**Background**
A rental firm lends camera drones to film crews and flying schools. It needs a five inch first-person-view quadcopter that novices can crash and the firm's staff can repair between hires.

**Goals**
- Fly on a six-cell, 22.2 V battery of up to 250 g, with an action camera of up to 160 g. Full thrust is at least six times the all-up weight, in bursts of 5 s.
- Weigh 490 g without battery and action camera.
- Keep the propellers out of the flight camera's picture over a width of 130 degrees. The camera tilts from level to 40 degrees up.
- Let staff change a propeller or an arm, and reach the electronics, on site with hand tools and no soldering. The customer's own radio receiver goes in without tools.
- Carry coloured lights on both flanks, to tell units apart, and satellite positioning, to find lost ones.

**Constraints**
- 2,000 a year, at a works cost of about 250 euros.
- With propellers and antennas fitted, it lies in a case well of 350 x 300 x 140 mm.
- Loads: 18 N upward at each motor mount, 20 N down on the battery's seat, and 35 N of pull on the battery plug.
- A flat fall from 1 m onto hard ground, fully loaded, leaves the frame usable.
- Dry weather up to 35 °C, with dust and grass.
- It takes the firm's spares: motors with four M3 screws on a 16 mm circle, M5 propellers, 20 x 20 mm M3 flight boards, a 25.5 x 25.5 mm M2 video unit, a 20 mm wide flight camera, SMA antennas, XT60 batteries and 20 mm straps. The action camera has two 3 mm fingers and an M5 cross screw.
- The maker has moulding, sheet metal, machining, printing and electronics shops, and regular suppliers of castings, composites, extrusions, springs, coatings and standard parts.

The designer's answer:

**What a hire does to it**

At the brief's limits the craft flies at 490 + 250 + 160 = 900 g. Six times that is 5.4 kg of thrust, or 1,350 g a motor. A fall from 1 m brings about 9 J. Thrust is steady and easy to work out. The crash is neither, so the parts that hit first should be soft, cheap and separate.

**Propellers out of the picture**

With the camera level, a square layout with a 221 mm motor diagonal puts the edge of the front disc 65 degrees off the lens axis. That is just the 130 degrees asked for, with nothing over. I therefore move the front motors out to 89 mm from the centre plane and sweep the rear arms back.

Seen in plan, the worst case is the camera tilted fully up. The front disc's centre is then 97 mm from the lens, 24 degrees aft of square, and its 65 mm radius covers 42 degrees to either side. The near edge is 90 + 24 - 42 = 72 degrees off, so at least 144 degrees are clear. The price is closer spacing along each side: 139 mm between axes leaves 9 mm between the discs.

The battery goes on top. Under the belly it would need feet several times as long as the 9 mm ones that now hang below the arms.

**A frame that comes apart**

A frame cut from one plate has fewer joints, but one broken arm scraps it. I clamp four separate 6 mm arms between two 2.5 mm plates. Each arm has two screws and two 2.5 mm dowels, which set its angle. The dowels are glued in, as pressing them could split the laminate. A left arm turned over is a right one, so two shapes make all four.

The arms and the top and bottom plates are carbon sheet. In 7075-T6 their 47.3 cm³ would weigh 47.3 x (2.81 - 1.58) = 58 g more. The price is twofold: thick carbon plate costs more, and it cracks where alloy bends, which is harder to spot. Staff and hirers therefore flex and look over every arm after a crash. The middle plate stays 7075-T6, because it carries heat and holds the press nuts. Windows, and slots under the wire covers, save some more.

The rear arm is the longer. At the end of its last slot, 18 N x 72 mm = 1,300 N mm acts on 7.1 mm of width, 6 mm thick. That gives 30 MPa. A woven laminate bears over ten times as much along its fibres, so the arms are cut lengthwise with them, and the rest of the strength is for crashes. The plates and arms are routed from sheet, which needs no tooling and suits 2,000 a year; the dowel holes in the arms and the middle plate are reamed. The carbon's cut edges are sanded and sealed, so that they don't chafe the leads.

**Four rotors without gears**

At 1,900 rpm a volt a motor gives 5 mN m an ampere: 0.12 N m at 24 A steady and 0.22 N m at 45 A in bursts. The propeller should need 0.19 N m at 31,500 rpm for 1,700 g. As a check, lifting 16.7 N through a 0.0132 m² disc takes at least 380 W, and the shaft delivers 0.19 x 3,300 = 630 W. An efficiency of 0.6 is believable for a small propeller.

Each shaft runs in two 4 x 9 x 4 mm shielded bearings. A screw and washer at its lower end squeeze an O-ring, whose 15 N or so takes out the play until just short of full thrust. The controller brakes the rotor through the windings and reads its position from the idle phase, so there is no brake or encoder.

The base, bell, ring and shaft start as turned parts, because concentricity matters most: the air gap is 0.2 mm.

**Holding the battery and its plug**

Straps pull the battery onto a rubber pad on the 2 mm top plate. With 20 N midway between standoffs 51 mm apart, the plate sees 255 N mm on 16 mm of net width, or 24 MPa.

The XT60 socket sits in a soft tail moulding that cannot hold a plug's pull by friction. Its pins are soldered to a small board, and one edge of the board lies between two 2.5 mm steel dowels. Over a 16 mm span, 35 N at the middle gives 140 N mm and 91 MPa in a dowel; even soft stainless steel yields only at about 200.

**Getting heat out of closed flanks**

Full side covers keep grass and fingers off the boards, but they also keep air out. The speed controller is therefore the lower board, and five soft thermal pads lead its heat into the middle plate. I estimate 12 W at steady torque and a rise of 25 K across the pads; the plate's own rise has still to be worked out. The video unit's fins face a window in each cover.

**A nose that tilts and a belly that opens**

Two milled aluminium cheeks guard the camera, which hangs in TPU inserts. A second screw on each side runs in a curved slot and stops the tilt at 0 and 45 degrees. Friction holds it between.

The receiver lies in a polypropylene bay that snaps into a TPU skid from behind. Its lead has a fold, so the bay can come out before the plug is pulled.

**Mouldings and wires**

At 2,000 craft a year, injection moulds pay for the covers, tail, skid and propellers. One guard shape fits all four arms, so its mould makes 8,000 a year. Where an M3 screw passes through TPU it seats on a steel sleeve, since TPU creeps and would let it loosen. The wire covers are sawn from one extruded profile in two lengths.

Three 20 AWG leads run along each arm under its wire cover. Two 14 AWG leads join the socket to the speed controller.

**Building and repairing it**

The middle plate comes first, with its press nuts, stack screws and video unit. Arms, bottom plate, standoffs and skid follow, then motors, boards, nose and tail. The top plate closes the body. Covers, satellite pod and antennas go on next, and propellers last.

To change an arm, staff undo four motor screws and ten screws under the belly, and lift off the wire cover. The motor stays on its leads. The wire cover is bonded again afterwards. A side cover pulls off once its one pod screw is out and the propeller blades are turned clear.

**Check against the brief**

- Case: met, at 308 x 269 x 117 mm over propellers and antennas.
- Mass: missed. The pieces come to 484 g, and the wires and the parts on the boards add about 20 g: 504 g, to be weighed. With an alloy frame it would be 504 + 58 = 562 g or more. Another 14 g has to come out. Arms of 5 mm would save 8 g, a bottom plate of 2 mm 3 g, and cheeks a quarter lighter 4 g, which makes 15 g. This shifts the levels of the whole belly and takes strength from the parts that a crash loads, so it has to be worked out and tested; the model doesn't have it. Thicker battery leads will add about 2 g, and longer feet or belly pads more, for which further savings have to be found.
- Payload and thrust: to be tested. Four times 1,700 g over 914 g all-up is 7.4.
- Bursts of 5 s, and 35 °C: to be tested. Full load is for bursts only, as the controllers would overheat if it lasted. The middle plate has no alloy arms to share its heat, so it has to be proved cool enough.
- View: met, at least 144 degrees at every tilt. Tilt: met, 0 to 45 degrees.
- 18 N at a motor: met, 30 MPa in the arm and a mean pull of about 16 MPa in the bottom plate.
- 20 N on the battery's seat: met, 24 MPa. Tripled at a hole, neither plate passes 72 MPa; woven laminate bears about 110 even askew to its fibres.
- 35 N on the plug: the dowels hold; the give of the soft tail is to be tested.
- Fall from 1 m: not shown. Stopping 9 J in the 3.9 mm of clearance under the receiver bay takes 2,300 N, or about 970 MPa in the arms, so the belly hits the ground too. Longer feet or belly pads have to be worked out, then tested.
- Repairs on site: met by the layout: one nut frees a propeller, 14 screws an arm, one screw a side cover. Receiver without tools: met by the layout; the pull it needs is to be tested.
- Lights and satellite positioning: met, both fitted.
- Standard spares: met at their mounting faces; another speed controller may need its thermal pads placed afresh.
- Cost: not costed; quotes have to be set against the 250 euros. Reversible arms, the shared guard and the sawn wire covers serve it; the carbon sheet works against it.

The weak spots are my own trades. The rear propellers pass little more than 2 mm from the covers, to be proved enough as both flex. The socket is rated at 60 A, while steady full torque draws 64 A and a burst up to 180 A. The flight controller is therefore set to hold the current to 60 A after 5 s. That limit has to be proved, and the socket's heat in repeated bursts has to be measured. In 5 s, 180 A could warm the 14 AWG leads by 190 K, past what silicone bears; they have to become 12 AWG. There is no fuse, as one that blew in the air would drop the craft, so pulling the plug is the only isolation. A crash can short the battery and start a fire, and that risk stays open, as the firm has yet to say whether it accepts it. The hire instructions say: "After every crash, disarm the motors by radio. If the battery smokes, don't touch it, and keep everyone clear. If it doesn't, pull its plug, then flex and look over every arm. Never fly with a cracked one." The motors are open, and only the bearing shields keep grit out. Whether dust and grass jam their 0.2 mm gap isn't shown, and has to be tested.

The craft can't be released before the current limit is proved, the fall, leads, fire risk and cost are settled, the craft is brought down to 490 g and weighed, and the middle plate is proved cool enough.

design.py (build123d, millimetres) builds the pieces and their assembly, and ends with product, the parts list, where each made piece names the folder of its shop programs. Its other words: bodies: what moves as one, the first standing still; joins: how the copies of a body hold; joints: a tree, each at 0 in the pose drawn; holds_by: the pair that keeps a setting, or hand, or load; stops: copies that meet at the end of a range; cables: drawn only; order: each copy with the way it comes from, and how far; show: about six seconds of the product at work; carries: the load of its use; yearly: how many are made in a year; spec: the ratings, loads, sizes and flows of such a product; drives: what moves each axis; tools: tool points with their payload; balances: it walks, flies, swims or balances. Part 1 of 3:

FILE: design.py
"""Five inch deadcat FPV quadcopter with full side covers. The nose points to -x, the left side to -y."""

import math
from functools import cache

from build123d import *


# ---- Rotor axes of the left side: x, y, and the heading of the arm
FRONT_MOTOR = (-51.7, -89, -105.5)
REAR_MOTOR = (87, -83.5, -40.5)

# ---- Levels of the frame
BOTTOM_Z, PLATE_T, ARM_T, TOP_T = 6.5, 2.5, 6, 2
ARM_Z = BOTTOM_Z + PLATE_T
DECK_Z = ARM_Z + ARM_T
FLOOR_Z = DECK_Z + PLATE_T
STANDOFF_D, STANDOFF_L, STANDOFF_THREAD, STANDOFF_CHAMFER, STANDOFF_KNURL = 5, 23, 7.5, 0.3, (13, 20)
TOP_Z = FLOOR_Z + STANDOFF_L
ROOF_Z = TOP_Z + TOP_T
POST_X, POST_Y = (-39, 12, 63), 11.2
M3_CLEAR, M2_CLEAR, CSK_D, PRESS_NUT_HOLE = 3.2, 2.2, 6, 4.2
STACK_CSK_D = 6.7  # the heads of the stack screws lie below the face that the arms bear on
SLEEVE_OD, SLEEVE_HOLE, SHORT_SLEEVE, LONG_SLEEVE, SLEEVE_SQUEEZE = 4.5, 4.4, 2, 2.5, 0.15  # a screw through TPU seats on a steel sleeve
ARM_DOWEL_D, ARM_DOWEL_L, ARM_DOWEL_HOLE, ARM_DOWEL_SEAT, ARM_DOWEL_CLEAR = 2.5, 10, 2.53, 2.53, 2.6  # glued in the arm, a slip fit in the middle plate, free in the bottom plate
ROUTER_R = 1.2
DRAFT, SHUT_OFF = 1, 3  # the lean of a moulded wall, and of the faces on which a mould's halves meet

# ---- Plates: half outlines, x and y
# The two 20 mm battery straps pass round the top plate: one through the notches of the covers, one at the waist, which leaves 3 mm a side.
TOP_OUTLINE = [(-65.4, 15.2), (-28, 15.2), (-23, 14.2), (1, 14.2), (7, 15.7), (18, 15.7), (29, 12.6), (56, 12.6), (60, 15.3), (67.5, 15.3), (67.5, 9.2), (63, 5.2)]
TOP_WINDOWS = [[(-15, 1.5), (-11, 4.8), (0, 4.8), (4, 1.5)], [(21, 2), (23.5, 4.5), (38, 4.5), (40.5, 2)]]
TOP_CHEVRON = [(-35.5, 5.2), (-29, 1.2), (-22, 1.2), (-22, -1.2), (-29, -1.2), (-35.5, -5.2), (-37, -3.2), (-32.3, 0), (-37, 3.2)]
MIDDLE_OUTLINE = [(-58, 5), (-47, 6), (-43.5, 10), (-43.5, 17), (-41.3, 28), (-33, 29.3), (-27.6, 26), (-24.8, 17.5), (-1.6, 17.5), (19.3, 35), (24, 33), (26.2, 22.2),
                  (22.5, 17.2), (27, 15.8), (30, 13), (43, 13), (46, 15.8), (67, 15.6), (71.5, 11)]
MIDDLE_WINDOWS = [(-38.5, 9, 8), (-13.5, 12, 12), (38, 32, 17)]  # x, length, width: air for the boards
BOTTOM_OUTLINE = [(-93.5, 10.3), (-77, 10.3), (-73, 15), (-47, 15), (-43.5, 17.5), (-41.3, 28), (-33, 29.3), (-27.6, 26), (-24.8, 18), (-1, 18), (19.3, 35), (24, 33),
                  (26.2, 22.2), (19, 15), (17.5, 6)]
BOTTOM_WINDOWS = [(-76.5, 16, 12), (-41, 13, 10), (-14.5, 22, 24), (9, 9, 10)]
ARM_NUTS = [(-37.3, 24.6), (19.5, 29.7)]
ARM_DOWELS = [[(-30, 4.5), (-31.5, 22.5)], [(1, 4.5), (21, 23.5)]]
PAD_T, PAD_R = 1.5, 0.5
PAD_OUTLINE = [(-32.8, -9.6), (-29.6, -11.5), (3.5, -11.5), (5.8, -7.6), (18, -7.6), (20.3, -10.3), (55.4, -10.3), (58.8, -7.2), (58.8, -3.8), (42.8, -3.8), (48.7, 3.2), (58.8, 3.2),
               (58.8, 7.2), (55.4, 10.3), (20.3, 10.3), (18, 7.6), (5.8, 7.6), (3.5, 11), (-29.6, 11), (-29.6, 9.5), (-24.6, 5.2), (-16.7, 5.2), (-23.5, -6.2), (-32.8, -6.2)]
PAD_WINDOW = [(-17.5, -4.8), (-11.2, 4.8), (0, 4.8), (7.9, -1), (20.2, -1), (23.8, 3), (41.8, 3), (36, -4.4), (4, -4.4), (3, -4.8)]

# ---- Arms: s along the arm from the rotor axis, w across
ARM_HEAD = [(-17, 5.7), (-12, 6.8), (-7.5, 9.9), (-3.5, 10.1), (0, 9), (3.5, 10.1), (10, 8.3), (17.5, 1.4)]
FRONT_ROOT = [(-24.6, -16.5), (-19, -8), (-19, -0.1), (-35, -0.1), (-43.5, -8), (-43.5, -17), (-41.2, -28)]
REAR_ROOT = [(19, -15.6), (17.5, -7), (10, -0.1), (-6, -0.1), (-6, -10), (-1.5, -17.4)]
ROOT_WINDOWS = [[(-26.5, -3), (-22, -3), (-22, -7.5), (-28, -18.5), (-34.5, -18.5), (-34.5, -8.5), (-26.5, -8.5)],
                [(-3, -8.5), (7.5, -6), (7.5, -15), (17, -18), (13.5, -24.5), (0.5, -15.3)]]
ARM_SLOTS, ARM_SLOT_W, ARM_SLOT_START, ARM_SLOT_PITCH, ARM_BAR = (2, 3), 6.4, -19.5, 18.5, 2  # under the wire covers; they lighten the arm
MOTOR_PCD, SHAFT_RELIEF_D = 16, 7  # the 16 x 16 M3 motor mount
GUARD_RIM = [(2.5, 11.7), (4, 11.8), (10.8, 9.8), (19, 2.4)]
GUARD_RIB = [(18, 1.7, DECK_Z), (19.7, 1.6, DECK_Z), (18, 1.85, ARM_Z), (19.9, 1.75, ARM_Z), (19.8, 1.7, 7.6), (11, 1.5, 0.3), (12.3, 1.5, 0.3)]
GUARD_SOLE = [(7.5, 5.5), (10.5, 5.5), (11.5, 2.5)]
GUARD_STEP = [(7.5, 10, 8.6), (18.2, 2.4, 8.6), (7.5, 13, 8.6), (19.5, 5, 8.6), (10.5, 6.6, 3.5), (14.5, 4, 3.5), (10.5, 13, 3.5), (19.5, 5, 3.5)]
GUARD_FLOOR, GUARD_PLAY, GUARD_HEEL_Z, GUARD_TOE_Z = SHORT_SLEEVE + SLEEVE_SQUEEZE, 0.1, 5.5, 8
SCREW_HEAD_ROOM = 6.2
WIRE_COVER_W, WIRE_COVER_H, WIRE_COVER_WALL, WIRE_COVER_R = 10.6, 3.8, 1.15, 2.4
WIRE_COVER_END, WIRE_COVER_L = {"front": -15, "rear": -19}, {"front": 42.5, "rear": 58}  # sawn from one extruded profile

# ---- Motor, 2306.5: z from the top of the arm
STATOR_D, STATOR_H, STATOR_Z, TUBE_D, TEETH, POLES = 23, 6.5, 7.2, 10.6, 12, 14
STATOR_TOP = STATOR_Z + STATOR_H
FOOT_H, FOOT_W, BOSS_D, BASE_CHAMFER, SEAT_CHAMFER = 4, 5.4, 12.2, 0.2, 0.3
TUBE_FLAT = 5.05  # from the axis: it clocks the stator, so that its leads leave along the arm
BEARING_BORE, BEARING_D, BEARING_W, BEARING_RING_D, BEARING_LAND_D = 4, 9, 4, 5.6, 7.8  # 684ZZ
BALL_D, BALL_PCD = 1.5, 6.5
LOWER_BEARING_Z, UPPER_BEARING_Z, BEARING_SEAT_D = 1.8, STATOR_TOP - BEARING_W, BEARING_D - 0.01  # N7 seats
BELL_D, BELL_BORE, BELL_Z, BELL_RIM_Z, BELL_STEP_Z, BELL_CEILING_Z, SEAT_Z, SEAT_D = 29, 27.8, 5.5, 16, 13.3, 15.4, 19, 12
MAGNET_TOP_Z, COMB_R, NOTCH_R, NOTCH_ARC, NOTCH_CORNER = 14, 12.3, (10, 13.7), 20.7, 1.02  # a comb of fourteen teeth in the bell sets the pitch of the magnets
BELL_OUTSIDE = [(BELL_D / 2, BELL_Z), (BELL_D / 2, BELL_RIM_Z - 0.4), (BELL_D / 2 - 0.4, BELL_RIM_Z), (12.8, BELL_RIM_Z), (SEAT_D / 2, 18.2), (SEAT_D / 2, SEAT_Z)]
BELL_INSIDE = [(11, BELL_CEILING_Z), (COMB_R, MAGNET_TOP_Z), (COMB_R, BELL_STEP_Z), (BELL_BORE / 2, BELL_STEP_Z), (BELL_BORE / 2, BELL_Z)]
SPOKES, SPOKE_W, SPOKE_SLOT_W, SPOKE_SLOT, WINDOW_R, WINDOW_CORNER = 5, 3.8, 1.8, (7.8, 10.8), (6.4, 13), 1.2
WINDOW_LEDGE_R, WINDOW_LEDGE_Z = 12.2, 15  # the ledge carries the comb
RING_D, RING_BORE, RING_H, RING_CHAMFER = BELL_BORE + 0.05, 25.4, 7.4, 0.3  # pressed in, so that it runs true; its 1.2 wall carries the magnets' flux unsaturated
MAGNET_T, MAGNET_H, MAGNET_ARC, GLUE_LINE = 0.98, 7, 20, 0.02
PUTTY_T, PUTTY_H, PUTTY_ARC = 0.8, 0.9, 40  # each bell is spun and balanced to G6.3 with putty under its magnets; place and amount vary
HUB_BORE, HUB_PRESS, JOURNAL_D, COLLAR_D, COLLAR_T, STEP_D = 5.2, 0.03, 3.99, 7, 0.8, 5.3
SHAFT_END_Z, SHAFT_TOP_Z, PROP_SHAFT_D, PROP_THREAD_L, SHAFT_HOLE_D, SHAFT_HOLE_L, KEEPER_THREAD_L, KEEPER_RUN_OUT = 1.05, 32.7, 5, 8.5, 2.3, 7, 4.5, 1.5
# Nothing lies between the inner rings: the washer squeezes the O-ring by a quarter, and its 15 N pass through the balls of both bearings.
WASHER_D, WASHER_T, O_RING_CORD = 6, 0.5, 1

# ---- Propeller, 5.1 x 4 inch: z from its seat. Rows: radius, trailing edge (across, up), leading edge (across, up), thickness
HUB_D, HUB_H, PROP_BORE, BLADES, BLADE_EDGE, PROP_NUT_H = 13, 6.5, 5.1, 3, 0.65, 6
BLADE = [(4, -2.4, 1.3, 4.4, 4.9, 3), (10, -2.6, 0.4, 6.8, 5.5, 2.5), (17, -2.8, -0.3, 8.8, 5.7, 2), (25, -2.3, -0.4, 9.9, 5.4, 1.6), (34, -1.4, 0, 9.7, 5, 1.4),
         (43, -0.8, 0.6, 8.7, 4.2, 1.3), (52, -0.6, 0.9, 7.3, 3.3, 1.2), (59, -0.7, 1.1, 5.8, 2.7, 1.15), (64.8, -1.2, 1.3, 3, 2.1, 1.1)]
BLADE_CAMBER, BLADE_BEVEL = 0.05, 0.25
BLADE_ANGLES = (-2.5, 186, 37, 174.5)
BELL_ANGLES = (-88, -118, -50, -135)

# ---- Nose cage: x and z, with y as the distance from the centre plane
CHEEK_IN, CHEEK_OUT, CHEEK_PANEL, CHEEK_STEP, CHEEK_R, CHEEK_NOOK_R = 10.5, 15.5, 16.3, 15, 1.6, 1.1
CHEEK_OUTLINE = [(-58.5, TOP_Z), (-66.3, TOP_Z), (-66.3, 42), (-72.5, 42), (-90, 35.8), (-99, 17.8), (-92.3, 4.9), (-77.5, 4.9), (-77.5, 8), (-80.7, 8), (-66.3, 32), (-66.3, 34.5), (-58.5, 34.5)]
CHEEK_PANEL_Z = (12, 36)
CHEEK_WINDOW = [(-68.8, 33), (-78.2, 33), (-86.2, 29.5), (-91.6, 17.8), (-84.6, 13.6), (-80.4, 13.6)]
CHEEK_RECESS = [(-77, 33), (-88.8, 33.2), (-96.3, 18), (-93.8, 13.6), (-82, 13.6)]
CHEEK_SCREW, CHEEK_TAB_IN, CHEEK_TAB_X = (-62, 12), 8.5, -64.6
LUG_SCREW, LUG_IN, LUG_L, LUG_H = (-90, 7.6), 4.8, 6, 4
INSERT_FLANGE, INSERT_SEAT, INSERT_OUT = 1.2, 1, 13
CAMERA_AT, CAMERA_W, CAMERA_TILT, CAMERA_RANGE, CAMERA_BODY, LENS_D, LENS_L = (-81.5, 22.5), 20, 15, 45, (-4, 9), 14, 14  # the 20 mm camera mount, M2
LOCK_R, LOCK_ANGLE, LOCK_SLOT_W, LOCK_SLOT_END = 6.6, 82, 2.3, 1  # the slot ends short by the angle of its play
BROW_AT, BROW_SLOPE, PEG_PITCH, PEG_D, PEG_L = (-86.5, 34.2), 21, 8.5, 2, 2
PEG_HOLE, PEG_HOLE_L = 2.1, 2.3
BROW_SKIN = [(-2.4, 10.45, -1.3), (13, 10.45, -1.3), (-2.4, 10.45, 1.5), (13, 10.45, 1.5), (-2.2, 10.1, 2.5), (12.8, 10.1, 2.5), (-2.1, 4, 4.4), (0.8, 1, 6.6), (2.6, 1, 6.4)]
BROW_ARCH = [(u, y, n) for u in (-9, 15) for y, n in ((7.7, -2), (7.4, 1.7), (3.5, 3.2))]
BROW_NOTCH = [(3.6, 0.3, -2), (2.4, 0.3, 10), (14, 8.7, -2), (14, 9.7, 10)]

# ---- Action camera mount: three 3 mm fingers with 3.2 mm gaps and an M5 nut pocket
MOUNT_T, MOUNT_AXIS, FINGER_T, FINGER_GAP, MOUNT_HOLE = LONG_SLEEVE + SLEEVE_SQUEEZE, (-57.9, 50.3), 3, 3.2, 5.2
MOUNT_NUT, MOUNT_NUT_H, MOUNT_NUT_Y, MOUNT_LIP, MOUNT_LIP_T = 7.7, 2.5, 5.6, 7.4, 0.6  # across flats: the pocket grips the nut, and its lip keeps it
MOUNT_BOSS_R, MOUNT_BOSS_Y, NOSE_SCREW_ROOM = 5.4, 9.1, 5.9
MOUNT_OUTLINE = [(-69.4, 9), (-65.5, 9.6), (-65.5, 16.7), (-56, 16.7), (-55.6, 15.6), (-38, 15.6), (-34.8, 13), (-34.8, 9), (-38, 6.6), (-43, 6.6), (-43.5, 4)]
FINGER_PROFILE = [(-69.3, 45), (-67.1, 51.9), (-64, 53.2), (-59.8, 56.9), (-56.8, 57.4), (-51.6, 55), (-50, 52.4), (-48.6, 49), (-44, 45)]
FINGER_SECTION = [(9, 45), (7.8, 58)]
FINGER_SLOT = [(-63, 42), (-53, 42), (-65.6, 47), (-66, 59), (-42, 46.5), (-42, 59)]

# ---- Side cover: x and z, with y as the distance from the centre plane
COVER_WALL, GUIDE_T, LIGHT_PLAY = 1.5, 1.2, 0.1
COVER_SECTION = [(19.3, 5), (19.3, 33), (16.9, 41.5)]
COVER_PLAN = [(-80, 17.3), (-69, 17.3), (-46, 19.3), (58, 19.3), (76, 16.5), (110, 16.5)]
POD_SCREW, EAR_R, EAR_RECESS, EAR_SEAT_Y = (99.3, 21.6), 4.2, 4.6, 15.2
EAR_LINING, EAR_LINING_T = [(68, 16), (68, 27), (105, 27), (105, 16)], 1  # thickens the ear that carries the pod
COVER_OUTLINE = [(-68.7, TOP_Z), (-28.5, TOP_Z), (-26.5, 41.4), (-22.5, 41.4), (-22, 39), (0, 39), (0.5, 41.4), (4, 41.4), (5.5, TOP_Z), (67, TOP_Z),
                 (72, 40), (72, 37.3), (76.5, 37.8), (79.5, 33), (78, 30), (78.5, 25), (99.3, 25),
                 (99.3, 17.4), (86, 18.2), (66, 18.4), (66, 15.5), (46, 15.5), (45, 17.6), (23.6, 17.6), (22.4, 19.2), (19.7, 19.2), (17.5, 22), (13.8, 25.6), (-1, 25.6), (-3, 17.6), (-3.5, 10), (-24, 10), (-24, 20),
                 (-26, 25.6), (-40.5, 25.6), (-49, 15.3), (-53, 15), (-53, 11), (-66, 11), (-75.7, 15.4), (-65.8, 31.9), (-65.8, 34.6)]
COVER_LIP = [(-78, 14), (-73.5, 13), (-66, 24), (-64.5, 33), (-68, 33)]
COVER_WINDOW = [(24.3, 22.5), (33.3, 35), (56, 35), (56.5, 30), (47.5, 22.5)]
COVER_LAYERS = [(0.5, [(-73.5, 13), (-66, 24), (-50, 27.5), (-37, 40), (-35, 41), (-35, 24), (-49, 9), (-70, 9)]),
                (1, [(-66, 9), (-64, 14.3), (-54, 24.7), (-50, 25.8), (-42, 34.3), (-35.2, 36.5), (-33, 29), (-40, 24), (-50, 9)]),
                (0.6, [(16.5, 34), (16.5, 41), (57, 41), (55.5, 34)]),
                (0.4, [(-26, 38.3), (-26, 42), (9, 42), (9, 38.3)]),
                (0.6, [(89, 22.3), (92, 22.3), (95, 17), (105, 17), (105, 26), (89, 26)])]
COVER_FACETS = [([(-34.5, 39), (-26, 39), (-24, 35.3), (-29.5, 29.5), (-34.5, 29.5)], 18.2, [(-34, 38.4, 19.2), (-27.5, 38.4, 19.2), (-33.2, 30.6, 20.6), (-34, 30.6, 20.6)]),
                ([(-30, 27.4), (13, 33.7), (18, 35.2), (33, 35.2), (24, 22.5), (20, 18), (-6, 19), (-15, 22.7)], 19.1, [(-13, 28.6, 20.7), (15.5, 33.5, 20.7), (29, 33.5, 20.7), (21.5, 23.5, 20.7), (-9, 24, 20.7)]),
                ([(-24.5, 23), (-2.5, 23), (-2.5, 9), (-24.5, 9)], 19.1, [(-21, 21, 20.8), (-6.5, 21, 20.8), (-5, 16, 20.8), (-9, 11.5, 20.8), (-23, 11.5, 20.8)]),
                ([(31.3, 35), (33.3, 35), (40.3, 40.5), (38.3, 40.5)], 17.7, [(32.6, 35.4, 20), (39.2, 40.2, 18.7)]),
                ([(44.5, 15), (44.5, 19.3), (62, 34), (76, 30), (70, 19), (66, 15)], 17.6, [(47.5, 19.7, 20.4), (62.5, 32.5, 20), (62, 24, 19.8)]),
                ([(55, 26), (77.5, 34.3), (79.5, 33), (77, 28), (70, 24), (57, 22.5)], 16.6, [(57, 26.3, 21), (76.5, 33.4, 17.1), (75, 28.8, 18.2), (68, 26.3, 19.5)]),
                ([(58, 35), (72, 39.5), (76, 37.5), (72, 34.5)], 17, [(60.5, 35.6, 19.5), (71.5, 36, 18)])]
COVER_FLARES = [[(-40.5, 26.6, 18), (-24.5, 26.6, 18), (-40, 26.3, 19.8), (-25, 26.3, 19.8), (-38.3, 22.9, 23.3), (-28, 22.9, 23.3), (-38.2, 22.2, 22.6), (-28.1, 22.2, 22.6), (-40.5, 25.3, 18), (-24.5, 25.3, 18)],
                [(-2.5, 27.2, 18), (11.8, 27.2, 18), (-2, 26.9, 20.6), (11.2, 26.9, 20.6), (1, 23, 23.8), (16, 23, 23.8), (1.1, 22.3, 23.1), (16, 22.3, 23.1), (-2.5, 25.4, 18), (13, 25.4, 18)]]
COVER_DENT = [(-17.5, 27.2), (-13.5, 27.7), (-10.3, 25.3), (-13, 23.8)]
COVER_SEAM_X, COVER_GROOVE, COVER_SLASHES, COVER_SLASH = -35, 0.45, (72, 76.3, 80.6), [(0, 20.3), (2.2, 20.3), (6.2, 24.2), (4, 24.2)]
COVER_RIB_GROOVES, SKIRT_Y, SKIRT_SEAM = (-33.6, -32.2), 20.8, [(-21.8, 11.9), (-9.3, 11.9), (-9.3, 12.5), (-13.6, 12.5), (-13.6, 13.7), (-14.2, 13.7), (-14.2, 12.5), (-21.8, 12.5)]
EYE_R, EYE_T, EYE_BORE = 3.9, 2, 5.1  # open eyes snap on the standoffs: with its pod screw out, a cover pulls off sideways
EYE_THROAT = [(2.2, 0), (2.2, 1.5), (3.4, 4.5)]  # half width, distance inboard of the standoff
USB_PORT, USB_PORT_R = (12.7, 6.7), 2  # in the right cover, for the 12.35 x 6.5 grip of a USB Type-C plug
COVER_EYES = [(POST_X[0], TOP_Z - EYE_T), (POST_X[1], TOP_Z - EYE_T), (POST_X[1], 27.3), (POST_X[2], FLOOR_Z)]
COVER_LEDGES = [(-20, -7, FLOOR_Z, 16.2), (21, 30.5, TOP_Z - 1.2, 14.6)]
LAMP, LAMP_AT, LAMP_STEP = [(0, 0), (4.6, 0), (7.6, 4), (3, 4)], (-53.2, 19), (4.8, 5.3)
LIGHTS = [*([(LAMP_AT[0] + k * LAMP_STEP[0] + x, LAMP_AT[1] + k * LAMP_STEP[1] + z) for x, z in LAMP] for k in range(3)),
          [(-24.7, 32), (-13.3, 33.4), (-13.3, 34.2), (-22.8, 34.2)], [(-31.8, 27.9), (12, 34.4), (10.3, 35.8), (7, 35), (-31.8, 29)],
          [(23.3, 37), (33.7, 37), (35.6, 38.5), (24.8, 38.5)], [(37.6, 37), (55, 37), (55.6, 38.1), (39, 38.1)]]
GUIDE_OUTLINE = [(-55.3, 17.8), (-48, 17.8), (-40.3, 27.1), (-27, 27.1), (-21, 27.8), (-19, 29.3), (-6, 29.4), (4, 30.5), (17, 32.4), (28, 32.6), (32, 35.6), (56.8, 35.6), (56.8, 39.1), (19, 39.1), (18, 38.2), (-41, 38.2)]
STRIP_X, STRIP_Z, STRIP_W, STRIP_T, STRIP_Y, STRIP_PADS, STRIP_LEDS = (-44, 28), 35, 5, 0.8, 14.6, (-32, -8, 16), (-38, -26, -14, -2, 10, 22)

# ---- Tail, antennas, satellite pod and belly: x, half width, z
TAIL_Z, TAIL_CEILING_Z, TAIL_DECK_T, SLEEVE_D = FLOOR_Z + EYE_T, 38, 2.5, 8.3
TAIL_SKIN = [(67.8, 13.8, TAIL_Z), (94.6, 13.8, TAIL_Z), (68.35, 13.55, 30), (94.4, 13.55, 30), (69, 12.9, 41.3), (80.5, 12.6, 43), (94.1, 12.9, 35), (94, 6, 37), (81, 6, 44)]  # the open front leans as a shut-off
HOOD_SKIN = [(69, 12, TAIL_CEILING_Z), (69.3, 11.8, 43.3), (84, 11.5, TAIL_CEILING_Z), (70.8, 8.6, 48.6), (72, 10.2, 48.6), (83.3, 10.2, 44)]
HOOD_NOSE = [(63.5, 4, TAIL_CEILING_Z), (63.6, 3.9, 43), (69.6, 9.2, TAIL_CEILING_Z), (69.7, 9.1, 43.3), (70.8, 8.6, 48.6), (72, 8.6, TAIL_CEILING_Z)]
HOOD_CORING = [(65.2, 3.2, TAIL_CEILING_Z), (67.8, 5.4, TAIL_CEILING_Z), (65.3, 3.1, 42.3), (67.7, 5.2, 44)]
TAIL_ROOM = [(60, 12, TAIL_Z - 1), (92.7, 12, TAIL_Z - 1), (60, 11.5, TAIL_CEILING_Z), (92.3, 11.5, TAIL_CEILING_Z)]
SOCKET_AT, SOCKET_LEAN, SOCKET_SIZE, SOCKET_L, SHROUD_L, SOCKET_PITCH, SOCKET_CHAMFER = (77.6, 0, 45), 25, (8.1, 15.6), 16, 7.3, 7.2, 2.4  # XT60: minus at the chamfered end, on the left; plus at the square end
SOCKET_BOARD, SOCKET_BOARD_HOLE, SOCKET_BOARD_T = [(-3.5, 6.9), (7.2, 6.9)], 4.4, 1.6  # soldered on the socket's pins
DOWEL_D, DOWEL_L, DOWEL_HOLE, DOWEL_U = 2.5, 24, 2.4, 5.4  # the dowel over the socket's board takes the plug's pull, the one under it the push
DOWEL_AT = [(DOWEL_U, DOWEL_D / 2 - SOCKET_L), (DOWEL_U, -DOWEL_D / 2 - SOCKET_L - SOCKET_BOARD_T)]
DOWEL_PAD = [(69.2, 2.3, 38.5), (80.3, 2.3, 38.5), (69.3, 2.25, 35.8), (80.2, 2.2, 32.8), (71.5, 2.1, 22.6), (78, 2.1, 22.6)]
DOWEL_PAD_Y = 10.2
ANTENNA_AT, ANTENNA_LEAN, ANTENNA_SPREAD, SMA_D, SMA_PITCH, SMA_HOLE = (88.5, 7.8, 36.8), 32.5, 9.5, 6.35, 0.706, 6.5  # SMA, 1/4-36
JACK_HEX, JACK_HEX_L, JACK_POCKET, JACK_PAD_X = 8, 2.5, 7.9, 80  # a hexagon pocket under the deck keeps each jack from turning
TAIL_SEAM, TAIL_SEAM_Y = [(79.5, 26.4), (94.6, 26.4), (94.6, 27), (79.5, 27)], 13.4
POD_SCOOP = [(-1.5, 12.05, -6), (4.5, 12.2, -6), (5.5, 11.6, -3), (-1.5, 11.3, -3), (-1.5, 14, -6), (4.5, 14, -6), (5.5, 14, -3), (-1.5, 14, -3)]
POD_AT, POD_SLOPE, POD_DEPTH, POD_CEILING, GPS_SIZE, GPS_AT = (101.3, 0, 32.3), 25, 8.8, 2.4, (15, 15, 5.5), 7
GPS_BARB, GPS_BARB_W = 0.5, 6
POD_SKIN = [(0, 8.3, 0), (15.5, 8.3, 0), (-3, 12, -4), (6, 12.4, -3.6), (15.8, 10.8, -2.5), (-3.2, 12.3, -POD_DEPTH), (6, 12.6, -POD_DEPTH), (16, 11.1, -POD_DEPTH)]
POD_LUG = [(-1.6, -POD_DEPTH), (7, -POD_DEPTH), (-0.5, -6.5), (6, -6.5), (-0.6, -12), (6.2, -12), (1, -13.8), (4.4, -13.8)]
POD_LUG_Y = (8.6, 14)
SKID_SKIN = [(58.8, 15.7, DECK_Z), (72, 15.7, DECK_Z), (64.5, 15.2, 8.3), (71.6, 15.2, 8.5)]  # the rear face leans as a shut-off
SKID_KEEL = [(58.5, 8.4, DECK_Z), (71, 8.4, DECK_Z), (59.3, 8, 8.4), (71, 8, 8.5)]
SKID_FLANGE, SKID_SEAT = (51.6, 15, 2.4), LONG_SLEEVE + SLEEVE_SQUEEZE
BAY_X, BAY_HALF, BAY_Z, BAY_WALL, BAY_PLAY, BARB_X, BARB = 60.7, 6.7, 9.7, 1, 0.15, 65, 0.55
BAY_BOX = [(72.1, 13.5, FLOOR_Z), (83.5, 13.5, FLOOR_Z), (72.25, 13, BAY_Z), (81, 13, BAY_Z)]
HOOK_Y, HOOK_W, HOOK_T, HOOK_BARB, HOOK_PRELOAD = 3.75, 3, 0.85, 0.5, 0.15  # hooks press on the block of the receiver antenna
END_WALL, END_WALL_Y, END_WALL_T = [(72.6, BAY_Z), (77.6, BAY_Z), (77.4, 5.2), (75.5, 5.2), (75.3, 8.55), (72.7, 8.55)], 7.1, 1.1  # stops that block at both ends
RECEIVER_SIZE, DIPOLE_AT, DIPOLE_HALF, DIPOLE_SWEEP, DIPOLE_D, DIPOLE_BLOCK = (17.5, 11, 3.5), (74.8, 0, 7.4), 75, 4.8, 3, (3.6, 14, 4.6)

# ---- Electronics
STACK_X, STACK_PITCH, BOARD_T, GROMMET_HOLE, GROMMET_D, GROMMET_FLANGES, NUT_H, THIN_NUT_H = -13.5, 20, 2, 4, 6, (1.7, 2.2), 2.4, 1.5  # the 20 x 20 M3 stack
GROMMET_H = sum(GROMMET_FLANGES) + BOARD_T
ESC_Z = FLOOR_Z + THIN_NUT_H + GROMMET_FLANGES[0]
FC_Z = FLOOR_Z + THIN_NUT_H + GROMMET_H + GROMMET_FLANGES[1]
STACK_TOP = FLOOR_Z + THIN_NUT_H + 2 * GROMMET_H
ESC_OUTLINE = [(-23.7, 6.6), (-21, 6.6), (-21, 15.5), (21, 15.5), (21, 8.2), (31.2, 8.2)]
FC_OUTLINE = [(-19, 15), (19, 15)]
FET_X, FET_Y, SHUNT_X = 15.4, (13, 8.8, 4.6), 21.5  # the rows of transistors and the shunts of the speed controller
THERMAL_T, BRIDGE_PAD, SHUNT_PAD = 2.5, (4, 12), (7, 7)  # the transistors and shunts under the board squeeze these pads, which lead its heat into the middle plate
HARNESS_HALF, HARNESS_Y = 6.4, 12  # the notch in the left edge of both boards
PHASE_X, PHASE_Y, PHASE_HOLE, BATTERY_PAD, BATTERY_HOLE = 19.2, (13.6, 9.9, 6.2), 1.4, (28, 3.6), 3
PLUG_H, UPRIGHT_PLUG_H, UPRIGHT_PLUG_X, FC_REAR_PLUGS, BOOT_BUTTON_X = 1.5, 6.2, 16.2, (-9, 0, 9), -24  # the button lies under a window of the top plate
USB_AT = (-12.4, FC_Z - 1.65)  # the socket hangs under the flight controller and faces right, below the straps
USB_SHELL = (9, 7)  # its width, and its reach in from the board's edge: the speed controller has no parts under it
CAPACITOR_D, CAPACITOR_L, CAPACITOR_X, CAPACITOR_LEG, CAPACITOR_PITCH = 12.5, 20, -44.5, 2, 5
CAPACITOR_Z, CAPACITOR_PAD, CAPACITOR_HOLE = FLOOR_Z + CAPACITOR_D / 2 + 0.05, (-21.6, 2.5), 1.3  # the can is glued to the frame; slack leads let the board float
VIDEO_X, VIDEO_SIZE, VIDEO_H, VIDEO_PITCH, VIDEO_FOOT = 36.5, 33.5, 13, 25.5, 1.5  # the 25.5 x 25.5 M2 video mount
VIDEO_SOCKETS = [(10, 7, 3), (4, 5, 2.4)]  # level, width and height of the supply's and the camera's socket, in the rear face
VIDEO_VENTS, VIDEO_VENT_D = [-8.7 + 1.85 * k for k in (*range(8), 11, 12)], 0.9
LIGHT_BOX, LIGHT_BOX_X, LIGHT_SOCKET = (16, 12, 3), -58, (4, 6, 1.8)

UP = (Align.CENTER, Align.CENTER, Align.MIN)
DOWN = (Align.CENTER, Align.CENTER, Align.MAX)
SLOPE = math.tan(math.radians(DRAFT))


# ---- Sketch helpers

def both(half):
    """A whole outline from the half at +y."""
    return [*half, *((x, -y) for x, y in reversed(half))]


def pairs(points):
    """Each point and its mirror image across the centre plane."""
    return [(p[0], side * p[1], *p[2:]) for p in points for side in (-1, 1)]


def polar(r, angle, centre=(0, 0)):
    return centre[0] + r * math.cos(math.radians(angle)), centre[1] + r * math.sin(math.radians(angle))


def on_arm(motor, s, w=0):
    return polar(w, motor[2] + 90, polar(s, motor[2], motor))


def left(y):
    """The upright plane y to the left of the centre plane; it faces outward."""
    return Plane.XZ.offset(y)


def level(z):
    return Plane.XY.offset(z)


def outline(points, plane=Plane.XY, radius=0, grow=0):
    with BuildSketch(plane) as sketch:
        Polygon(*points, align=None)
        if radius:
            fillet(sketch.vertices(), radius)
        if grow:
            offset(amount=grow, kind=Kind.ARC if radius else Kind.INTERSECTION)
    return sketch.sketch


def discs(centres, d, plane=Plane.XY):
    with BuildSketch(plane) as sketch:
        with Locations(*centres):
            Circle(d / 2)
    return sketch.sketch


def hexagon(across_flats, plane=Plane.XY, centre=(0, 0)):
    with BuildSketch(plane) as sketch:
        with Locations(centre):
            RegularPolygon(across_flats / 2, 6, major_radius=False)
    return sketch.sketch


def turned(profile):
    """A solid of revolution about z from (radius, z) corners."""
    with BuildPart() as part:
        revolve(outline(profile, Plane.XZ), Axis.Z)
    return part.part


def faceted(points):
    """The symmetric faceted body that spans (x, half width, z) corners."""
    with BuildPart() as part:
        ConvexPolyhedron(pairs(points))
    return part.part


def right_hand(piece):
    with BuildPart() as part:
        add(piece.mirror(Plane.XZ))
    return part.part


POSTS = pairs([(x, POST_Y) for x in POST_X])
DOWELS = [(x, side * y) for side in (-1, 1) for dowels in ARM_DOWELS for x, y in dowels]
STACK_HOLES = pairs([(side * STACK_PITCH / 2, STACK_PITCH / 2) for side in (-1, 1)])
STACK_SCREWS = [(STACK_X + x, y) for x, y in STACK_HOLES]
VIDEO_HOLES = pairs([(side * VIDEO_PITCH / 2, VIDEO_PITCH / 2) for side in (-1, 1)])
VIDEO_SCREWS = [(VIDEO_X + x, y) for x, y in VIDEO_HOLES]
MOTOR_HOLES = [polar(MOTOR_PCD / 2, a) for a in (45, -45, 135, -135)]
MOTORS = [FRONT_MOTOR, REAR_MOTOR, *((x, -y, -a) for x, y, a in (FRONT_MOTOR, REAR_MOTOR))]
BROW_PLANE = Plane((BROW_AT[0], 0, BROW_AT[1]), (math.cos(math.radians(BROW_SLOPE)), 0, math.sin(math.radians(BROW_SLOPE))), (-math.sin(math.radians(BROW_SLOPE)), 0, math.cos(math.radians(BROW_SLOPE))))
PEGS = [BROW_AT, polar(PEG_PITCH, BROW_SLOPE, BROW_AT)]
SOCKET_PLANE = Plane(Pos(SOCKET_AT) * Rot(0, SOCKET_LEAN, 0))
POD_PLANE = Plane(Pos(POD_AT) * Rot(0, POD_SLOPE, 0))
ANTENNA_PLANES = [Plane(Pos(ANTENNA_AT[0], side * ANTENNA_AT[1], ANTENNA_AT[2]) * Rot(0, ANTENNA_LEAN, 0) * Rot(-side * ANTENNA_SPREAD, 0, 0)) for side in (-1, 1)]



def make_top_plate():
    with BuildPart() as part:
        extrude(outline(both(TOP_OUTLINE), radius=ROUTER_R), TOP_T)
        for window in TOP_WINDOWS:
            extrude(outline(both(window), radius=ROUTER_R), TOP_T, mode=Mode.SUBTRACT)
        extrude(outline(TOP_CHEVRON, radius=1.1), TOP_T, mode=Mode.SUBTRACT)
        extrude(discs(POSTS[:2] + pairs([CHEEK_SCREW]), M3_CLEAR), TOP_T, mode=Mode.SUBTRACT)
        with Locations(level(TOP_T)), Locations(*POSTS[2:]):
            CounterSinkHole(M3_CLEAR / 2, CSK_D / 2, counter_sink_angle=90)
    return part.part


def plate_windows(windows):
    with BuildSketch() as sketch:
        for x, length, width in windows:
            with Locations((x, 0)):
                RectangleRounded(length, width, 3)
    return sketch.sketch


def make_middle_plate():
    with BuildPart() as part:
        extrude(outline(both(MIDDLE_OUTLINE), radius=ROUTER_R), PLATE_T)
        extrude(plate_windows(MIDDLE_WINDOWS), PLATE_T, mode=Mode.SUBTRACT)
        for centres, d in ((POSTS, M3_CLEAR), (pairs(ARM_NUTS), PRESS_NUT_HOLE), (DOWELS, ARM_DOWEL_SEAT), (VIDEO_SCREWS, M2_CLEAR)):
            extrude(discs(centres, d), PLATE_T, mode=Mode.SUBTRACT)
        with Locations(*(Pos(x, y) * Rot(180, 0, 0) for x, y in STACK_SCREWS)):
            CounterSinkHole(M3_CLEAR / 2, STACK_CSK_D / 2, counter_sink_angle=90)
    return part.part


BOTTOM_HOLES = POSTS[:4] + pairs(ARM_NUTS) + pairs([LUG_SCREW])


def make_bottom_plate():
    with BuildPart() as part:
        extrude(outline(both(BOTTOM_OUTLINE), radius=ROUTER_R), PLATE_T)
        extrude(plate_windows(BOTTOM_WINDOWS), PLATE_T, mode=Mode.SUBTRACT)
        extrude(discs(BOTTOM_HOLES, M3_CLEAR), PLATE_T, mode=Mode.SUBTRACT)
        extrude(discs(DOWELS, ARM_DOWEL_CLEAR), PLATE_T, mode=Mode.SUBTRACT)
    return part.part


def arm_holes(k):
    return [(POST_X[k], -POST_Y), (ARM_NUTS[k][0], -ARM_NUTS[k][1]), *(on_arm(MOTORS[k], *hole) for hole in MOTOR_HOLES)]


def arm(k, root):
    """A left arm; turned over, it is the right one."""
    with BuildPart() as part:
        extrude(outline([*(on_arm(MOTORS[k], *p) for p in both(ARM_HEAD)[::-1]), *root], radius=2), ARM_T)
        extrude(discs(arm_holes(k), M3_CLEAR), ARM_T, mode=Mode.SUBTRACT)
        extrude(discs([MOTORS[k][:2]], SHAFT_RELIEF_D), ARM_T, mode=Mode.SUBTRACT)
        extrude(discs([(x, -y) for x, y in ARM_DOWELS[k]], ARM_DOWEL_HOLE), ARM_T, mode=Mode.SUBTRACT)
        extrude(outline(ROOT_WINDOWS[k], radius=1.6), ARM_T, mode=Mode.SUBTRACT)
        with BuildSketch():
            with Locations(*(on_arm(MOTORS[k], ARM_SLOT_START - (n + 0.5) * ARM_SLOT_PITCH) for n in range(ARM_SLOTS[k]))):
                RectangleRounded(ARM_SLOT_PITCH - ARM_BAR, ARM_SLOT_W, 2, rotation=MOTORS[k][2])
        extrude(amount=ARM_T, mode=Mode.SUBTRACT)
    return part.part


def make_front_arm():
    return arm(0, FRONT_ROOT)


def make_rear_arm():
    return arm(1, REAR_ROOT)


def make_standoff():
    with BuildPart() as part:
        Cylinder(STANDOFF_D / 2, STANDOFF_L, align=UP)
        chamfer(part.edges().filter_by(GeomType.CIRCLE), STANDOFF_CHAMFER)
        Cylinder(2.5 / 2, STANDOFF_L, align=UP, mode=Mode.SUBTRACT)
        with Locations((0, 0, 0), (0, 0, STANDOFF_L - STANDOFF_THREAD)):
            Cylinder(3 / 2, STANDOFF_THREAD, align=UP, mode=Mode.SUBTRACT)
        with BuildSketch(level(STANDOFF_KNURL[0])):
            with PolarLocations(STANDOFF_D / 2, 12, 15):
                Rectangle(0.45, 0.45, rotation=45)
        extrude(amount=STANDOFF_KNURL[1] - STANDOFF_KNURL[0], mode=Mode.SUBTRACT)
    return part.part


def make_battery_pad():
    with BuildPart() as part:
        extrude(outline(PAD_OUTLINE, radius=PAD_R), PAD_T)
        extrude(outline(PAD_WINDOW, radius=PAD_R), PAD_T, mode=Mode.SUBTRACT)
    return part.part


# ---- Arm fittings

def guard_pocket():
    """The room for the arm's head, and the coring of the skid under it."""
    with BuildPart() as part:
        extrude(outline(both([(0, ARM_HEAD[-3][1]), *ARM_HEAD[-3:]]), level(ARM_Z), grow=GUARD_PLAY), ARM_T + 1, taper=-DRAFT)
        add(faceted([(9.5, 2.6, ARM_Z), (14.5, 1.6, ARM_Z), (9.8, 2.2, 3), (12, 1.2, 3)]))
    return part.part


def make_arm_guard():
    rim = [(s + 0.15 * (s < 3) - 0.15 * (s > 15), w - 0.15, DECK_Z) for s, w in GUARD_RIM]
    waist = [(s, w, ARM_Z) for s, w in GUARD_RIM]
    chin = [(GUARD_RIM[0][0] + 0.1, GUARD_RIM[0][1] - 0.8, GUARD_HEEL_Z), (GUARD_RIM[-1][0] - 0.1, GUARD_RIM[-1][1] - 0.1, GUARD_TOE_Z)]
    with BuildPart() as part:
        add([faceted(rim + waist + chin + [(s, w, 0) for s, w in GUARD_SOLE]), faceted(GUARD_RIB)])
        add(guard_pocket(), mode=Mode.SUBTRACT)
        for side in (-1, 1):
            ConvexPolyhedron([(s, side * w, z) for s, w, z in GUARD_STEP], mode=Mode.SUBTRACT)
        with BuildSketch(level(ARM_Z - GUARD_FLOOR)):
            with Locations(*((s - 2, w) for s, w in MOTOR_HOLES[:2])):
                SlotCenterToCenter(4, SCREW_HEAD_ROOM)
        extrude(amount=-ARM_Z, taper=-DRAFT, mode=Mode.SUBTRACT)
        extrude(discs(MOTOR_HOLES[:2], SLEEVE_HOLE), ARM_Z, mode=Mode.SUBTRACT)
    return part.part


def wire_arch(length, inset=0):
    """The wire cover's section, less inset, along -x."""
    w, h = WIRE_COVER_W / 2 - inset, WIRE_COVER_H - inset
    with BuildPart() as part:
        with BuildSketch(Plane.YZ) as section:
            Polygon((-w, 0), (w, 0), (w - h * 0.15, h), (-w + h * 0.15, h), align=None)
            fillet(section.vertices().group_by(Axis.Y)[-1], WIRE_COVER_R - inset)
        extrude(amount=-length)
    return part.part


def wire_cover(length):
    with BuildPart() as part:
        add(wire_arch(length))
        add(wire_arch(length, WIRE_COVER_WALL), mode=Mode.SUBTRACT)
    return part.part


def make_front_wire_cover():
    return wire_cover(WIRE_COVER_L["front"])


def make_rear_wire_cover():
    return wire_cover(WIRE_COVER_L["rear"])


# ---- Motor

def base_cross():
    with BuildSketch() as sketch:
        for angle in (45, -45):
            SlotCenterToCenter(MOTOR_PCD, FOOT_W, rotation=angle)
        Circle(BOSS_D / 2 + 0.2)
        fillet([v for v in sketch.vertices() if abs(math.hypot(v.X, v.Y) - BOSS_D / 2 - 0.2) < 0.01 and 1 < min(abs(v.X), abs(v.Y))], 1.6)
    return sketch.sketch


def make_motor_base():
    with BuildPart() as part:
        extrude(base_cross(), FOOT_H)
        Cylinder(BOSS_D / 2, STATOR_Z, align=UP)
        Cylinder(TUBE_D / 2 - GLUE_LINE, STATOR_TOP, align=UP)
        Cylinder(BEARING_LAND_D / 2, STATOR_TOP, align=UP, mode=Mode.SUBTRACT)
        Cylinder(BEARING_SEAT_D / 2, LOWER_BEARING_Z + BEARING_W, align=UP, mode=Mode.SUBTRACT)
        extrude(discs([(0, 0)], BEARING_SEAT_D, level(UPPER_BEARING_Z)), BEARING_W, mode=Mode.SUBTRACT)
        rims = part.edges().filter_by(GeomType.CIRCLE)
        chamfer([e for e in rims if e.radius < BEARING_D / 2 and e.arc_center.X ** 2 + e.arc_center.Y ** 2 < 0.01 and not 0.1 < e.arc_center.Z < STATOR_TOP - 0.1], SEAT_CHAMFER)
        chamfer(part.edges().filter_by(GeomType.CIRCLE).group_by(Axis.Z)[-1].sort_by(SortBy.RADIUS)[-1], BASE_CHAMFER)
        with Locations((TUBE_FLAT - GLUE_LINE, 0, STATOR_Z)):
            Box(2, TUBE_D, STATOR_H, align=(Align.MIN, Align.CENTER, Align.MIN), mode=Mode.SUBTRACT)
        extrude(discs(MOTOR_HOLES, 3), FOOT_H, mode=Mode.SUBTRACT)
    return part.part


def bell_windows(reach=WINDOW_R[1], z=0):
    with BuildSketch(level(z)) as sketch:
        Circle(reach)
        Circle(WINDOW_R[0], mode=Mode.SUBTRACT)
        with PolarLocations(BELL_D / 4, SPOKES):
            Rectangle(BELL_D / 2, SPOKE_W, mode=Mode.SUBTRACT)
        fillet([v for v in sketch.vertices()], WINDOW_CORNER)
        with PolarLocations(sum(SPOKE_SLOT) / 2, SPOKES):
            SlotCenterToCenter(SPOKE_SLOT[1] - SPOKE_SLOT[0], SPOKE_SLOT_W)
    return sketch.sketch


def magnet_notches():
    with BuildSketch() as notch:
        with BuildLine():
            inner, outer = (CenterArc((0, 0), r, (MAGNET_ARC - NOTCH_ARC) / 2, NOTCH_ARC) for r in NOTCH_R)
            Line(inner @ 0, outer @ 0)
            Line(inner @ 1, outer @ 1)
        make_face()
        fillet(notch.vertices().sort_by_distance((0, 0, 0))[-2:], NOTCH_CORNER)
    with BuildSketch(level(BELL_STEP_Z)) as sketch:
        with PolarLocations(0, POLES):
            add(notch.sketch)
    return sketch.sketch


def make_motor_bell():
    with BuildPart() as part:
        add(turned([*BELL_OUTSIDE, (HUB_BORE / 2, SEAT_Z), (HUB_BORE / 2, BELL_CEILING_Z), *BELL_INSIDE]))
        extrude(bell_windows(z=WINDOW_LEDGE_Z), SEAT_Z, mode=Mode.SUBTRACT)
        extrude(bell_windows(WINDOW_LEDGE_R), SEAT_Z, mode=Mode.SUBTRACT)
        extrude(magnet_notches(), MAGNET_TOP_Z - BELL_STEP_Z, mode=Mode.SUBTRACT)
    return part.part


def make_flux_ring():
    with BuildPart() as part:
        Cylinder(RING_D / 2, RING_H, align=UP)
        chamfer(part.edges().filter_by(GeomType.CIRCLE).sort_by(Axis.Z)[-1], RING_CHAMFER)
        Cylinder(RING_BORE / 2, RING_H, align=UP, mode=Mode.SUBTRACT)
    return part.part


SHAFT_PROFILE = [(JOURNAL_D / 2 - 0.2, SHAFT_END_Z), (JOURNAL_D / 2, SHAFT_END_Z + 0.3), (JOURNAL_D / 2, STATOR_TOP), (STEP_D / 2, STATOR_TOP), (STEP_D / 2, BELL_CEILING_Z - COLLAR_T),
                 (COLLAR_D / 2, BELL_CEILING_Z - COLLAR_T), (COLLAR_D / 2, BELL_CEILING_Z), ((HUB_BORE + HUB_PRESS) / 2, BELL_CEILING_Z), ((HUB_BORE + HUB_PRESS) / 2, SEAT_Z - 0.6),
                 (PROP_SHAFT_D / 2, SEAT_Z - 0.2), (PROP_SHAFT_D / 2, SHAFT_TOP_Z - 0.5), (PROP_SHAFT_D / 2 - 0.5, SHAFT_TOP_Z)]


def make_motor_shaft():
    with BuildPart() as part:
        add(turned([(0, SHAFT_END_Z), *SHAFT_PROFILE, (0, SHAFT_TOP_Z)]))
        extrude(discs([(0, 0)], SHAFT_HOLE_D, level(SHAFT_TOP_Z)), -SHAFT_HOLE_L, mode=Mode.SUBTRACT)
        extrude(discs([(0, 0)], 2, level(SHAFT_END_Z)), KEEPER_THREAD_L, mode=Mode.SUBTRACT)
        extrude(discs([(0, 0)], 1.6, level(SHAFT_END_Z)), KEEPER_THREAD_L + KEEPER_RUN_OUT, mode=Mode.SUBTRACT)
    return part.part


@cache
def make_stator_core():
    with BuildPart() as part:
        with BuildSketch(level(STATOR_Z)):
            Circle(STATOR_D / 2)
            Circle(STATOR_D / 2 - 0.8, mode=Mode.SUBTRACT)
            with PolarLocations(STATOR_D / 2, TEETH, 180 / TEETH):
                Rectangle(3, 1.5, mode=Mode.SUBTRACT)
            with PolarLocations(8.5, TEETH):
                Rectangle(5, 1.6)
            Circle(6.4)
            Circle(TUBE_D / 2, mode=Mode.SUBTRACT)
            with Locations((TUBE_FLAT + 0.25, 0)):
                Rectangle(0.5, 4)
        extrude(amount=STATOR_H)
    return part.part

def make_stator_winding():
    with BuildPart() as coil:
        with BuildSketch(Plane.YZ.offset(6.7)):
            with Locations((0, STATOR_Z + STATOR_H / 2)):
                RectangleRounded(3.1, STATOR_H + 1.8, 1.1)
        with BuildSketch(Plane.YZ.offset(10.3)):
            with Locations((0, STATOR_Z + STATOR_H / 2)):
                RectangleRounded(4.4, STATOR_H + 2.5, 1.6)
        loft()
    with BuildPart() as part:
        with PolarLocations(0, TEETH):
            add(coil.part)
        add(turned([(6.6, STATOR_Z - 1.5), (8, STATOR_Z - 1.5), (8, STATOR_Z - 0.5), (6.6, STATOR_Z - 0.5)]))
        add(make_stator_core(), mode=Mode.SUBTRACT)
    return part.part


def ring_lining(thick, top, height, arc):
    r = RING_BORE / 2 - GLUE_LINE
    with BuildPart() as part:
        revolve(outline([(r - thick, top - height), (r, top - height), (r, top), (r - thick, top)], Plane.XZ), Axis.Z, arc)
    return part.part


def make_magnet():
    return ring_lining(MAGNET_T, MAGNET_TOP_Z, MAGNET_H, MAGNET_ARC)


def make_putty():
    return ring_lining(PUTTY_T, MAGNET_TOP_Z - MAGNET_H, PUTTY_H, PUTTY_ARC)


def tube(bore, d, length):
    return turned([(bore / 2, 0), (d / 2, 0), (d / 2, length), (bore / 2, length)])


def make_bearing_inner():
    with BuildPart() as part:
        add(tube(BEARING_BORE, BEARING_RING_D, BEARING_W))
        with Locations((0, 0, BEARING_W / 2)):
            Torus(BALL_PCD / 2, BALL_D / 2 + 0.01, mode=Mode.SUBTRACT)
    return part.part


def make_bearing_outer():
    bore, race, r = BEARING_RING_D / 2 + 0.05, BEARING_LAND_D / 2 - 0.1, BEARING_D / 2
    with BuildPart() as part:
        add(turned([(bore, 0.3), (race, 0.3), (race, 0), (r, 0), (r, BEARING_W), (race, BEARING_W), (race, BEARING_W - 0.3), (bore, BEARING_W - 0.3)]))
        with Locations((0, 0, BEARING_W / 2)):
            Torus(BALL_PCD / 2, BALL_D / 2)
    return part.part


def make_o_ring():
    with BuildPart() as part:
        Torus((BEARING_BORE + O_RING_CORD) / 2, O_RING_CORD / 2)
    return part.part


def make_washer():
    return tube(M2_CLEAR, WASHER_D, WASHER_T)


# ---- Propellers

def blade_line(row, share, side):
    """A point of a blade section, share of the way from trailing to leading edge: side 1 on its back, -1 on its face, 0 between."""
    r, y0, z0, y1, z1, thick = row
    swell = math.sin(math.pi * share ** 1.25) ** 0.6 if 0 < share < 1 else 0
    lean = math.hypot(y1 - y0, z1 - z0) / (y1 - y0)
    arch = 4 * share * (1 - share) * BLADE_CAMBER * (y1 - y0)
    return Vector(r, y0 + share * (y1 - y0), z0 + share * (z1 - z0) + arch + side * (BLADE_EDGE + (thick * lean - BLADE_EDGE) * swell) / 2)


BLADE_SHARES = (0, 0.15, 0.35, 0.6, 0.85, 1)


def blade_section(row):
    back, face = ([blade_line(row, share, side) for share in BLADE_SHARES] for side in (1, -1))
    nose = blade_line(row, 0, 0) + (0, -BLADE_BEVEL, 0)
    return Face(Wire([Edge.make_spline(back, parameters=BLADE_SHARES), Edge.make_line(back[-1], face[-1]), Edge.make_spline(face, parameters=BLADE_SHARES),
                      Edge.make_line(face[0], nose), Edge.make_line(nose, back[0])]))


@cache
def make_propeller_ccw():
    with BuildPart() as blade:
        loft([blade_section(row) for row in BLADE])
    with BuildPart() as part:
        add(turned([(PROP_BORE / 2, 0), (HUB_D / 2, 0), (HUB_D / 2 - 0.12, HUB_H), (PROP_BORE / 2, HUB_H)]))
        with PolarLocations(0, BLADES):
            add(blade.part)
    return part.part


def make_propeller_cw():
    return right_hand(make_propeller_ccw())


def make_prop_nut():
    with BuildPart() as part:
        extrude(hexagon(8), 4.8)
        add(turned([(0, 0), (4.7, 0), (4.7, 4.3), (4, 4.8), (0, 4.8)]), mode=Mode.INTERSECT)
        add(turned([(0, 0), (5.9, 0), (5.9, 0.7), (3.9, 1.7), (3.9, PROP_NUT_H - 0.5), (3.2, PROP_NUT_H), (0, PROP_NUT_H)]))
        Cylinder(PROP_SHAFT_D / 2, PROP_NUT_H, align=UP, mode=Mode.SUBTRACT)
    return part.part


# ---- Nose cage

def cheek_profile(y=0):
    with BuildSketch(left(y)) as sketch:
        Polygon(*CHEEK_OUTLINE, align=None)
        corner = lambda k: sketch.vertices().sort_by_distance((*CHEEK_OUTLINE[k], 0))[0]
        for k, radius in ((3, 4), (4, 3), (5, 3), (10, 2), *((k, CHEEK_NOOK_R) for k in (1, 9, 11))):
            fillet(corner(k), radius)
    return sketch.sketch


def cheek_lug(y=0):
    x, half = LUG_SCREW[0], LUG_L / 2
    return outline([(x - half, ARM_Z), (x + half, ARM_Z), (x + half, ARM_Z + LUG_H), (x - half, ARM_Z + LUG_H)], left(y), 0.5)


def cheek_tab(y=0):
    (x1, z1), z0 = CHEEK_OUTLINE[0], CHEEK_OUTLINE[-1][1]
    return outline([(CHEEK_TAB_X, z0), (x1, z0), (x1, z1), (CHEEK_TAB_X, z1)], left(y))


@cache
def make_left_cheek():
    with BuildPart() as part:
        extrude(cheek_profile(CHEEK_IN), CHEEK_PANEL - CHEEK_IN)
        for z0, z1 in ((0, CHEEK_PANEL_Z[0]), (CHEEK_PANEL_Z[1], 50)):
            extrude(outline([(-110, z0), (-50, z0), (-50, z1), (-110, z1)], left(CHEEK_OUT)), 2, mode=Mode.SUBTRACT)
        extrude(outline([(-65.3, 32), (-50, 32), (-50, 40), (-70.3, 40)], left(CHEEK_OUT)), 2, mode=Mode.SUBTRACT)
        extrude(outline(CHEEK_RECESS, left(CHEEK_STEP), CHEEK_R), 2, mode=Mode.SUBTRACT)
        extrude(outline(CHEEK_WINDOW, left(0), CHEEK_R), 20, mode=Mode.SUBTRACT)
        extrude(outline(CHEEK_WINDOW, left(CHEEK_IN), CHEEK_R, INSERT_FLANGE), INSERT_SEAT, mode=Mode.SUBTRACT)
        extrude(discs(PEGS, PEG_HOLE, left(CHEEK_IN)), PEG_HOLE_L, mode=Mode.SUBTRACT)
        extrude(cheek_lug(LUG_IN), CHEEK_IN - LUG_IN)
        extrude(cheek_tab(CHEEK_TAB_IN), CHEEK_IN - CHEEK_TAB_IN)
        extrude(discs([(LUG_SCREW[0], -LUG_SCREW[1])], 3, level(ARM_Z)), LUG_H, mode=Mode.SUBTRACT)
        extrude(discs([(CHEEK_SCREW[0], -CHEEK_SCREW[1])], 3, level(TOP_Z)), CHEEK_OUTLINE[-1][1] - TOP_Z, mode=Mode.SUBTRACT)
    return part.part


def make_right_cheek():
    return right_hand(make_left_cheek())


@cache
def make_left_insert():
    seat = CHEEK_IN + INSERT_SEAT
    with BuildPart() as part:
        extrude(outline(CHEEK_WINDOW, left(CAMERA_W / 2), CHEEK_R, INSERT_FLANGE - 0.1), seat - CAMERA_W / 2)
        extrude(outline(CHEEK_WINDOW, left(seat), CHEEK_R, -0.05), INSERT_OUT - seat)
        with BuildSketch(left(0)):
            with BuildLine():
                swing = CenterArc(CAMERA_AT, LOCK_R, LOCK_ANGLE - CAMERA_RANGE + LOCK_SLOT_END, CAMERA_RANGE - 2 * LOCK_SLOT_END)
            SlotArc(swing, LOCK_SLOT_W)
            with Locations(CAMERA_AT):
                Circle(M2_CLEAR / 2)
        extrude(amount=INSERT_OUT, mode=Mode.SUBTRACT)
    return part.part


def make_right_insert():
    return right_hand(make_left_insert())


def make_nose_brow():
    with BuildPart() as part:
        add(faceted(BROW_SKIN))
        add([faceted(BROW_ARCH), faceted(BROW_NOTCH)], mode=Mode.SUBTRACT)
        for side in (-1, 1):
            extrude(discs([(0, 0), (PEG_PITCH, 0)], PEG_D, left(side * (CHEEK_IN - 1))), side * (PEG_L + 1))
    return part.part


CAMERA_HOLES = [(0, 0), polar(LOCK_R, LOCK_ANGLE)]


def make_camera():
    (front, back), half = CAMERA_BODY, CAMERA_W / 2
    with BuildPart() as part:
        extrude(outline([(front, -half), (back, -half), (back, half), (front, half)], radius=2, plane=left(-half)), CAMERA_W)
        with Locations(Rot(0, -90, 0)):
            add(turned([(0, 0), (6, 0), (6, 7), (LENS_D / 2, 8), (LENS_D / 2, LENS_L - 0.8), (LENS_D / 2 - 0.8, LENS_L), (5, LENS_L), (5, LENS_L - 0.8), (0, LENS_L - 0.3)]))
        with Locations((5, 0, half)), GridLocations(0, 2.4, 1, 7):
            Box(9, 1.1, 2, mode=Mode.SUBTRACT)
        for side in (-1, 1):
            extrude(discs(CAMERA_HOLES, 2, left(side * half)), -side * 4, mode=Mode.SUBTRACT)
    return part.part


def finger_slots():
    with BuildPart() as part:
        for side in (-1, 1):
            with Locations((0, side * (FINGER_T + FINGER_GAP) / 2)):
                add(faceted([(x, FINGER_GAP / 2 - 0.05 + (z - ROOF_Z) * SLOPE * 0.6, z) for x, z in FINGER_SLOT]))
    return part.part


def mount_bore():
    with BuildPart() as part:
        extrude(discs([MOUNT_AXIS], MOUNT_HOLE, left(-9)), 18)
        extrude(hexagon(MOUNT_NUT, left(MOUNT_NUT_Y), MOUNT_AXIS), MOUNT_BOSS_Y - MOUNT_LIP_T - MOUNT_NUT_Y)
        extrude(hexagon(MOUNT_LIP, left(MOUNT_NUT_Y), MOUNT_AXIS), 40)
    return part.part
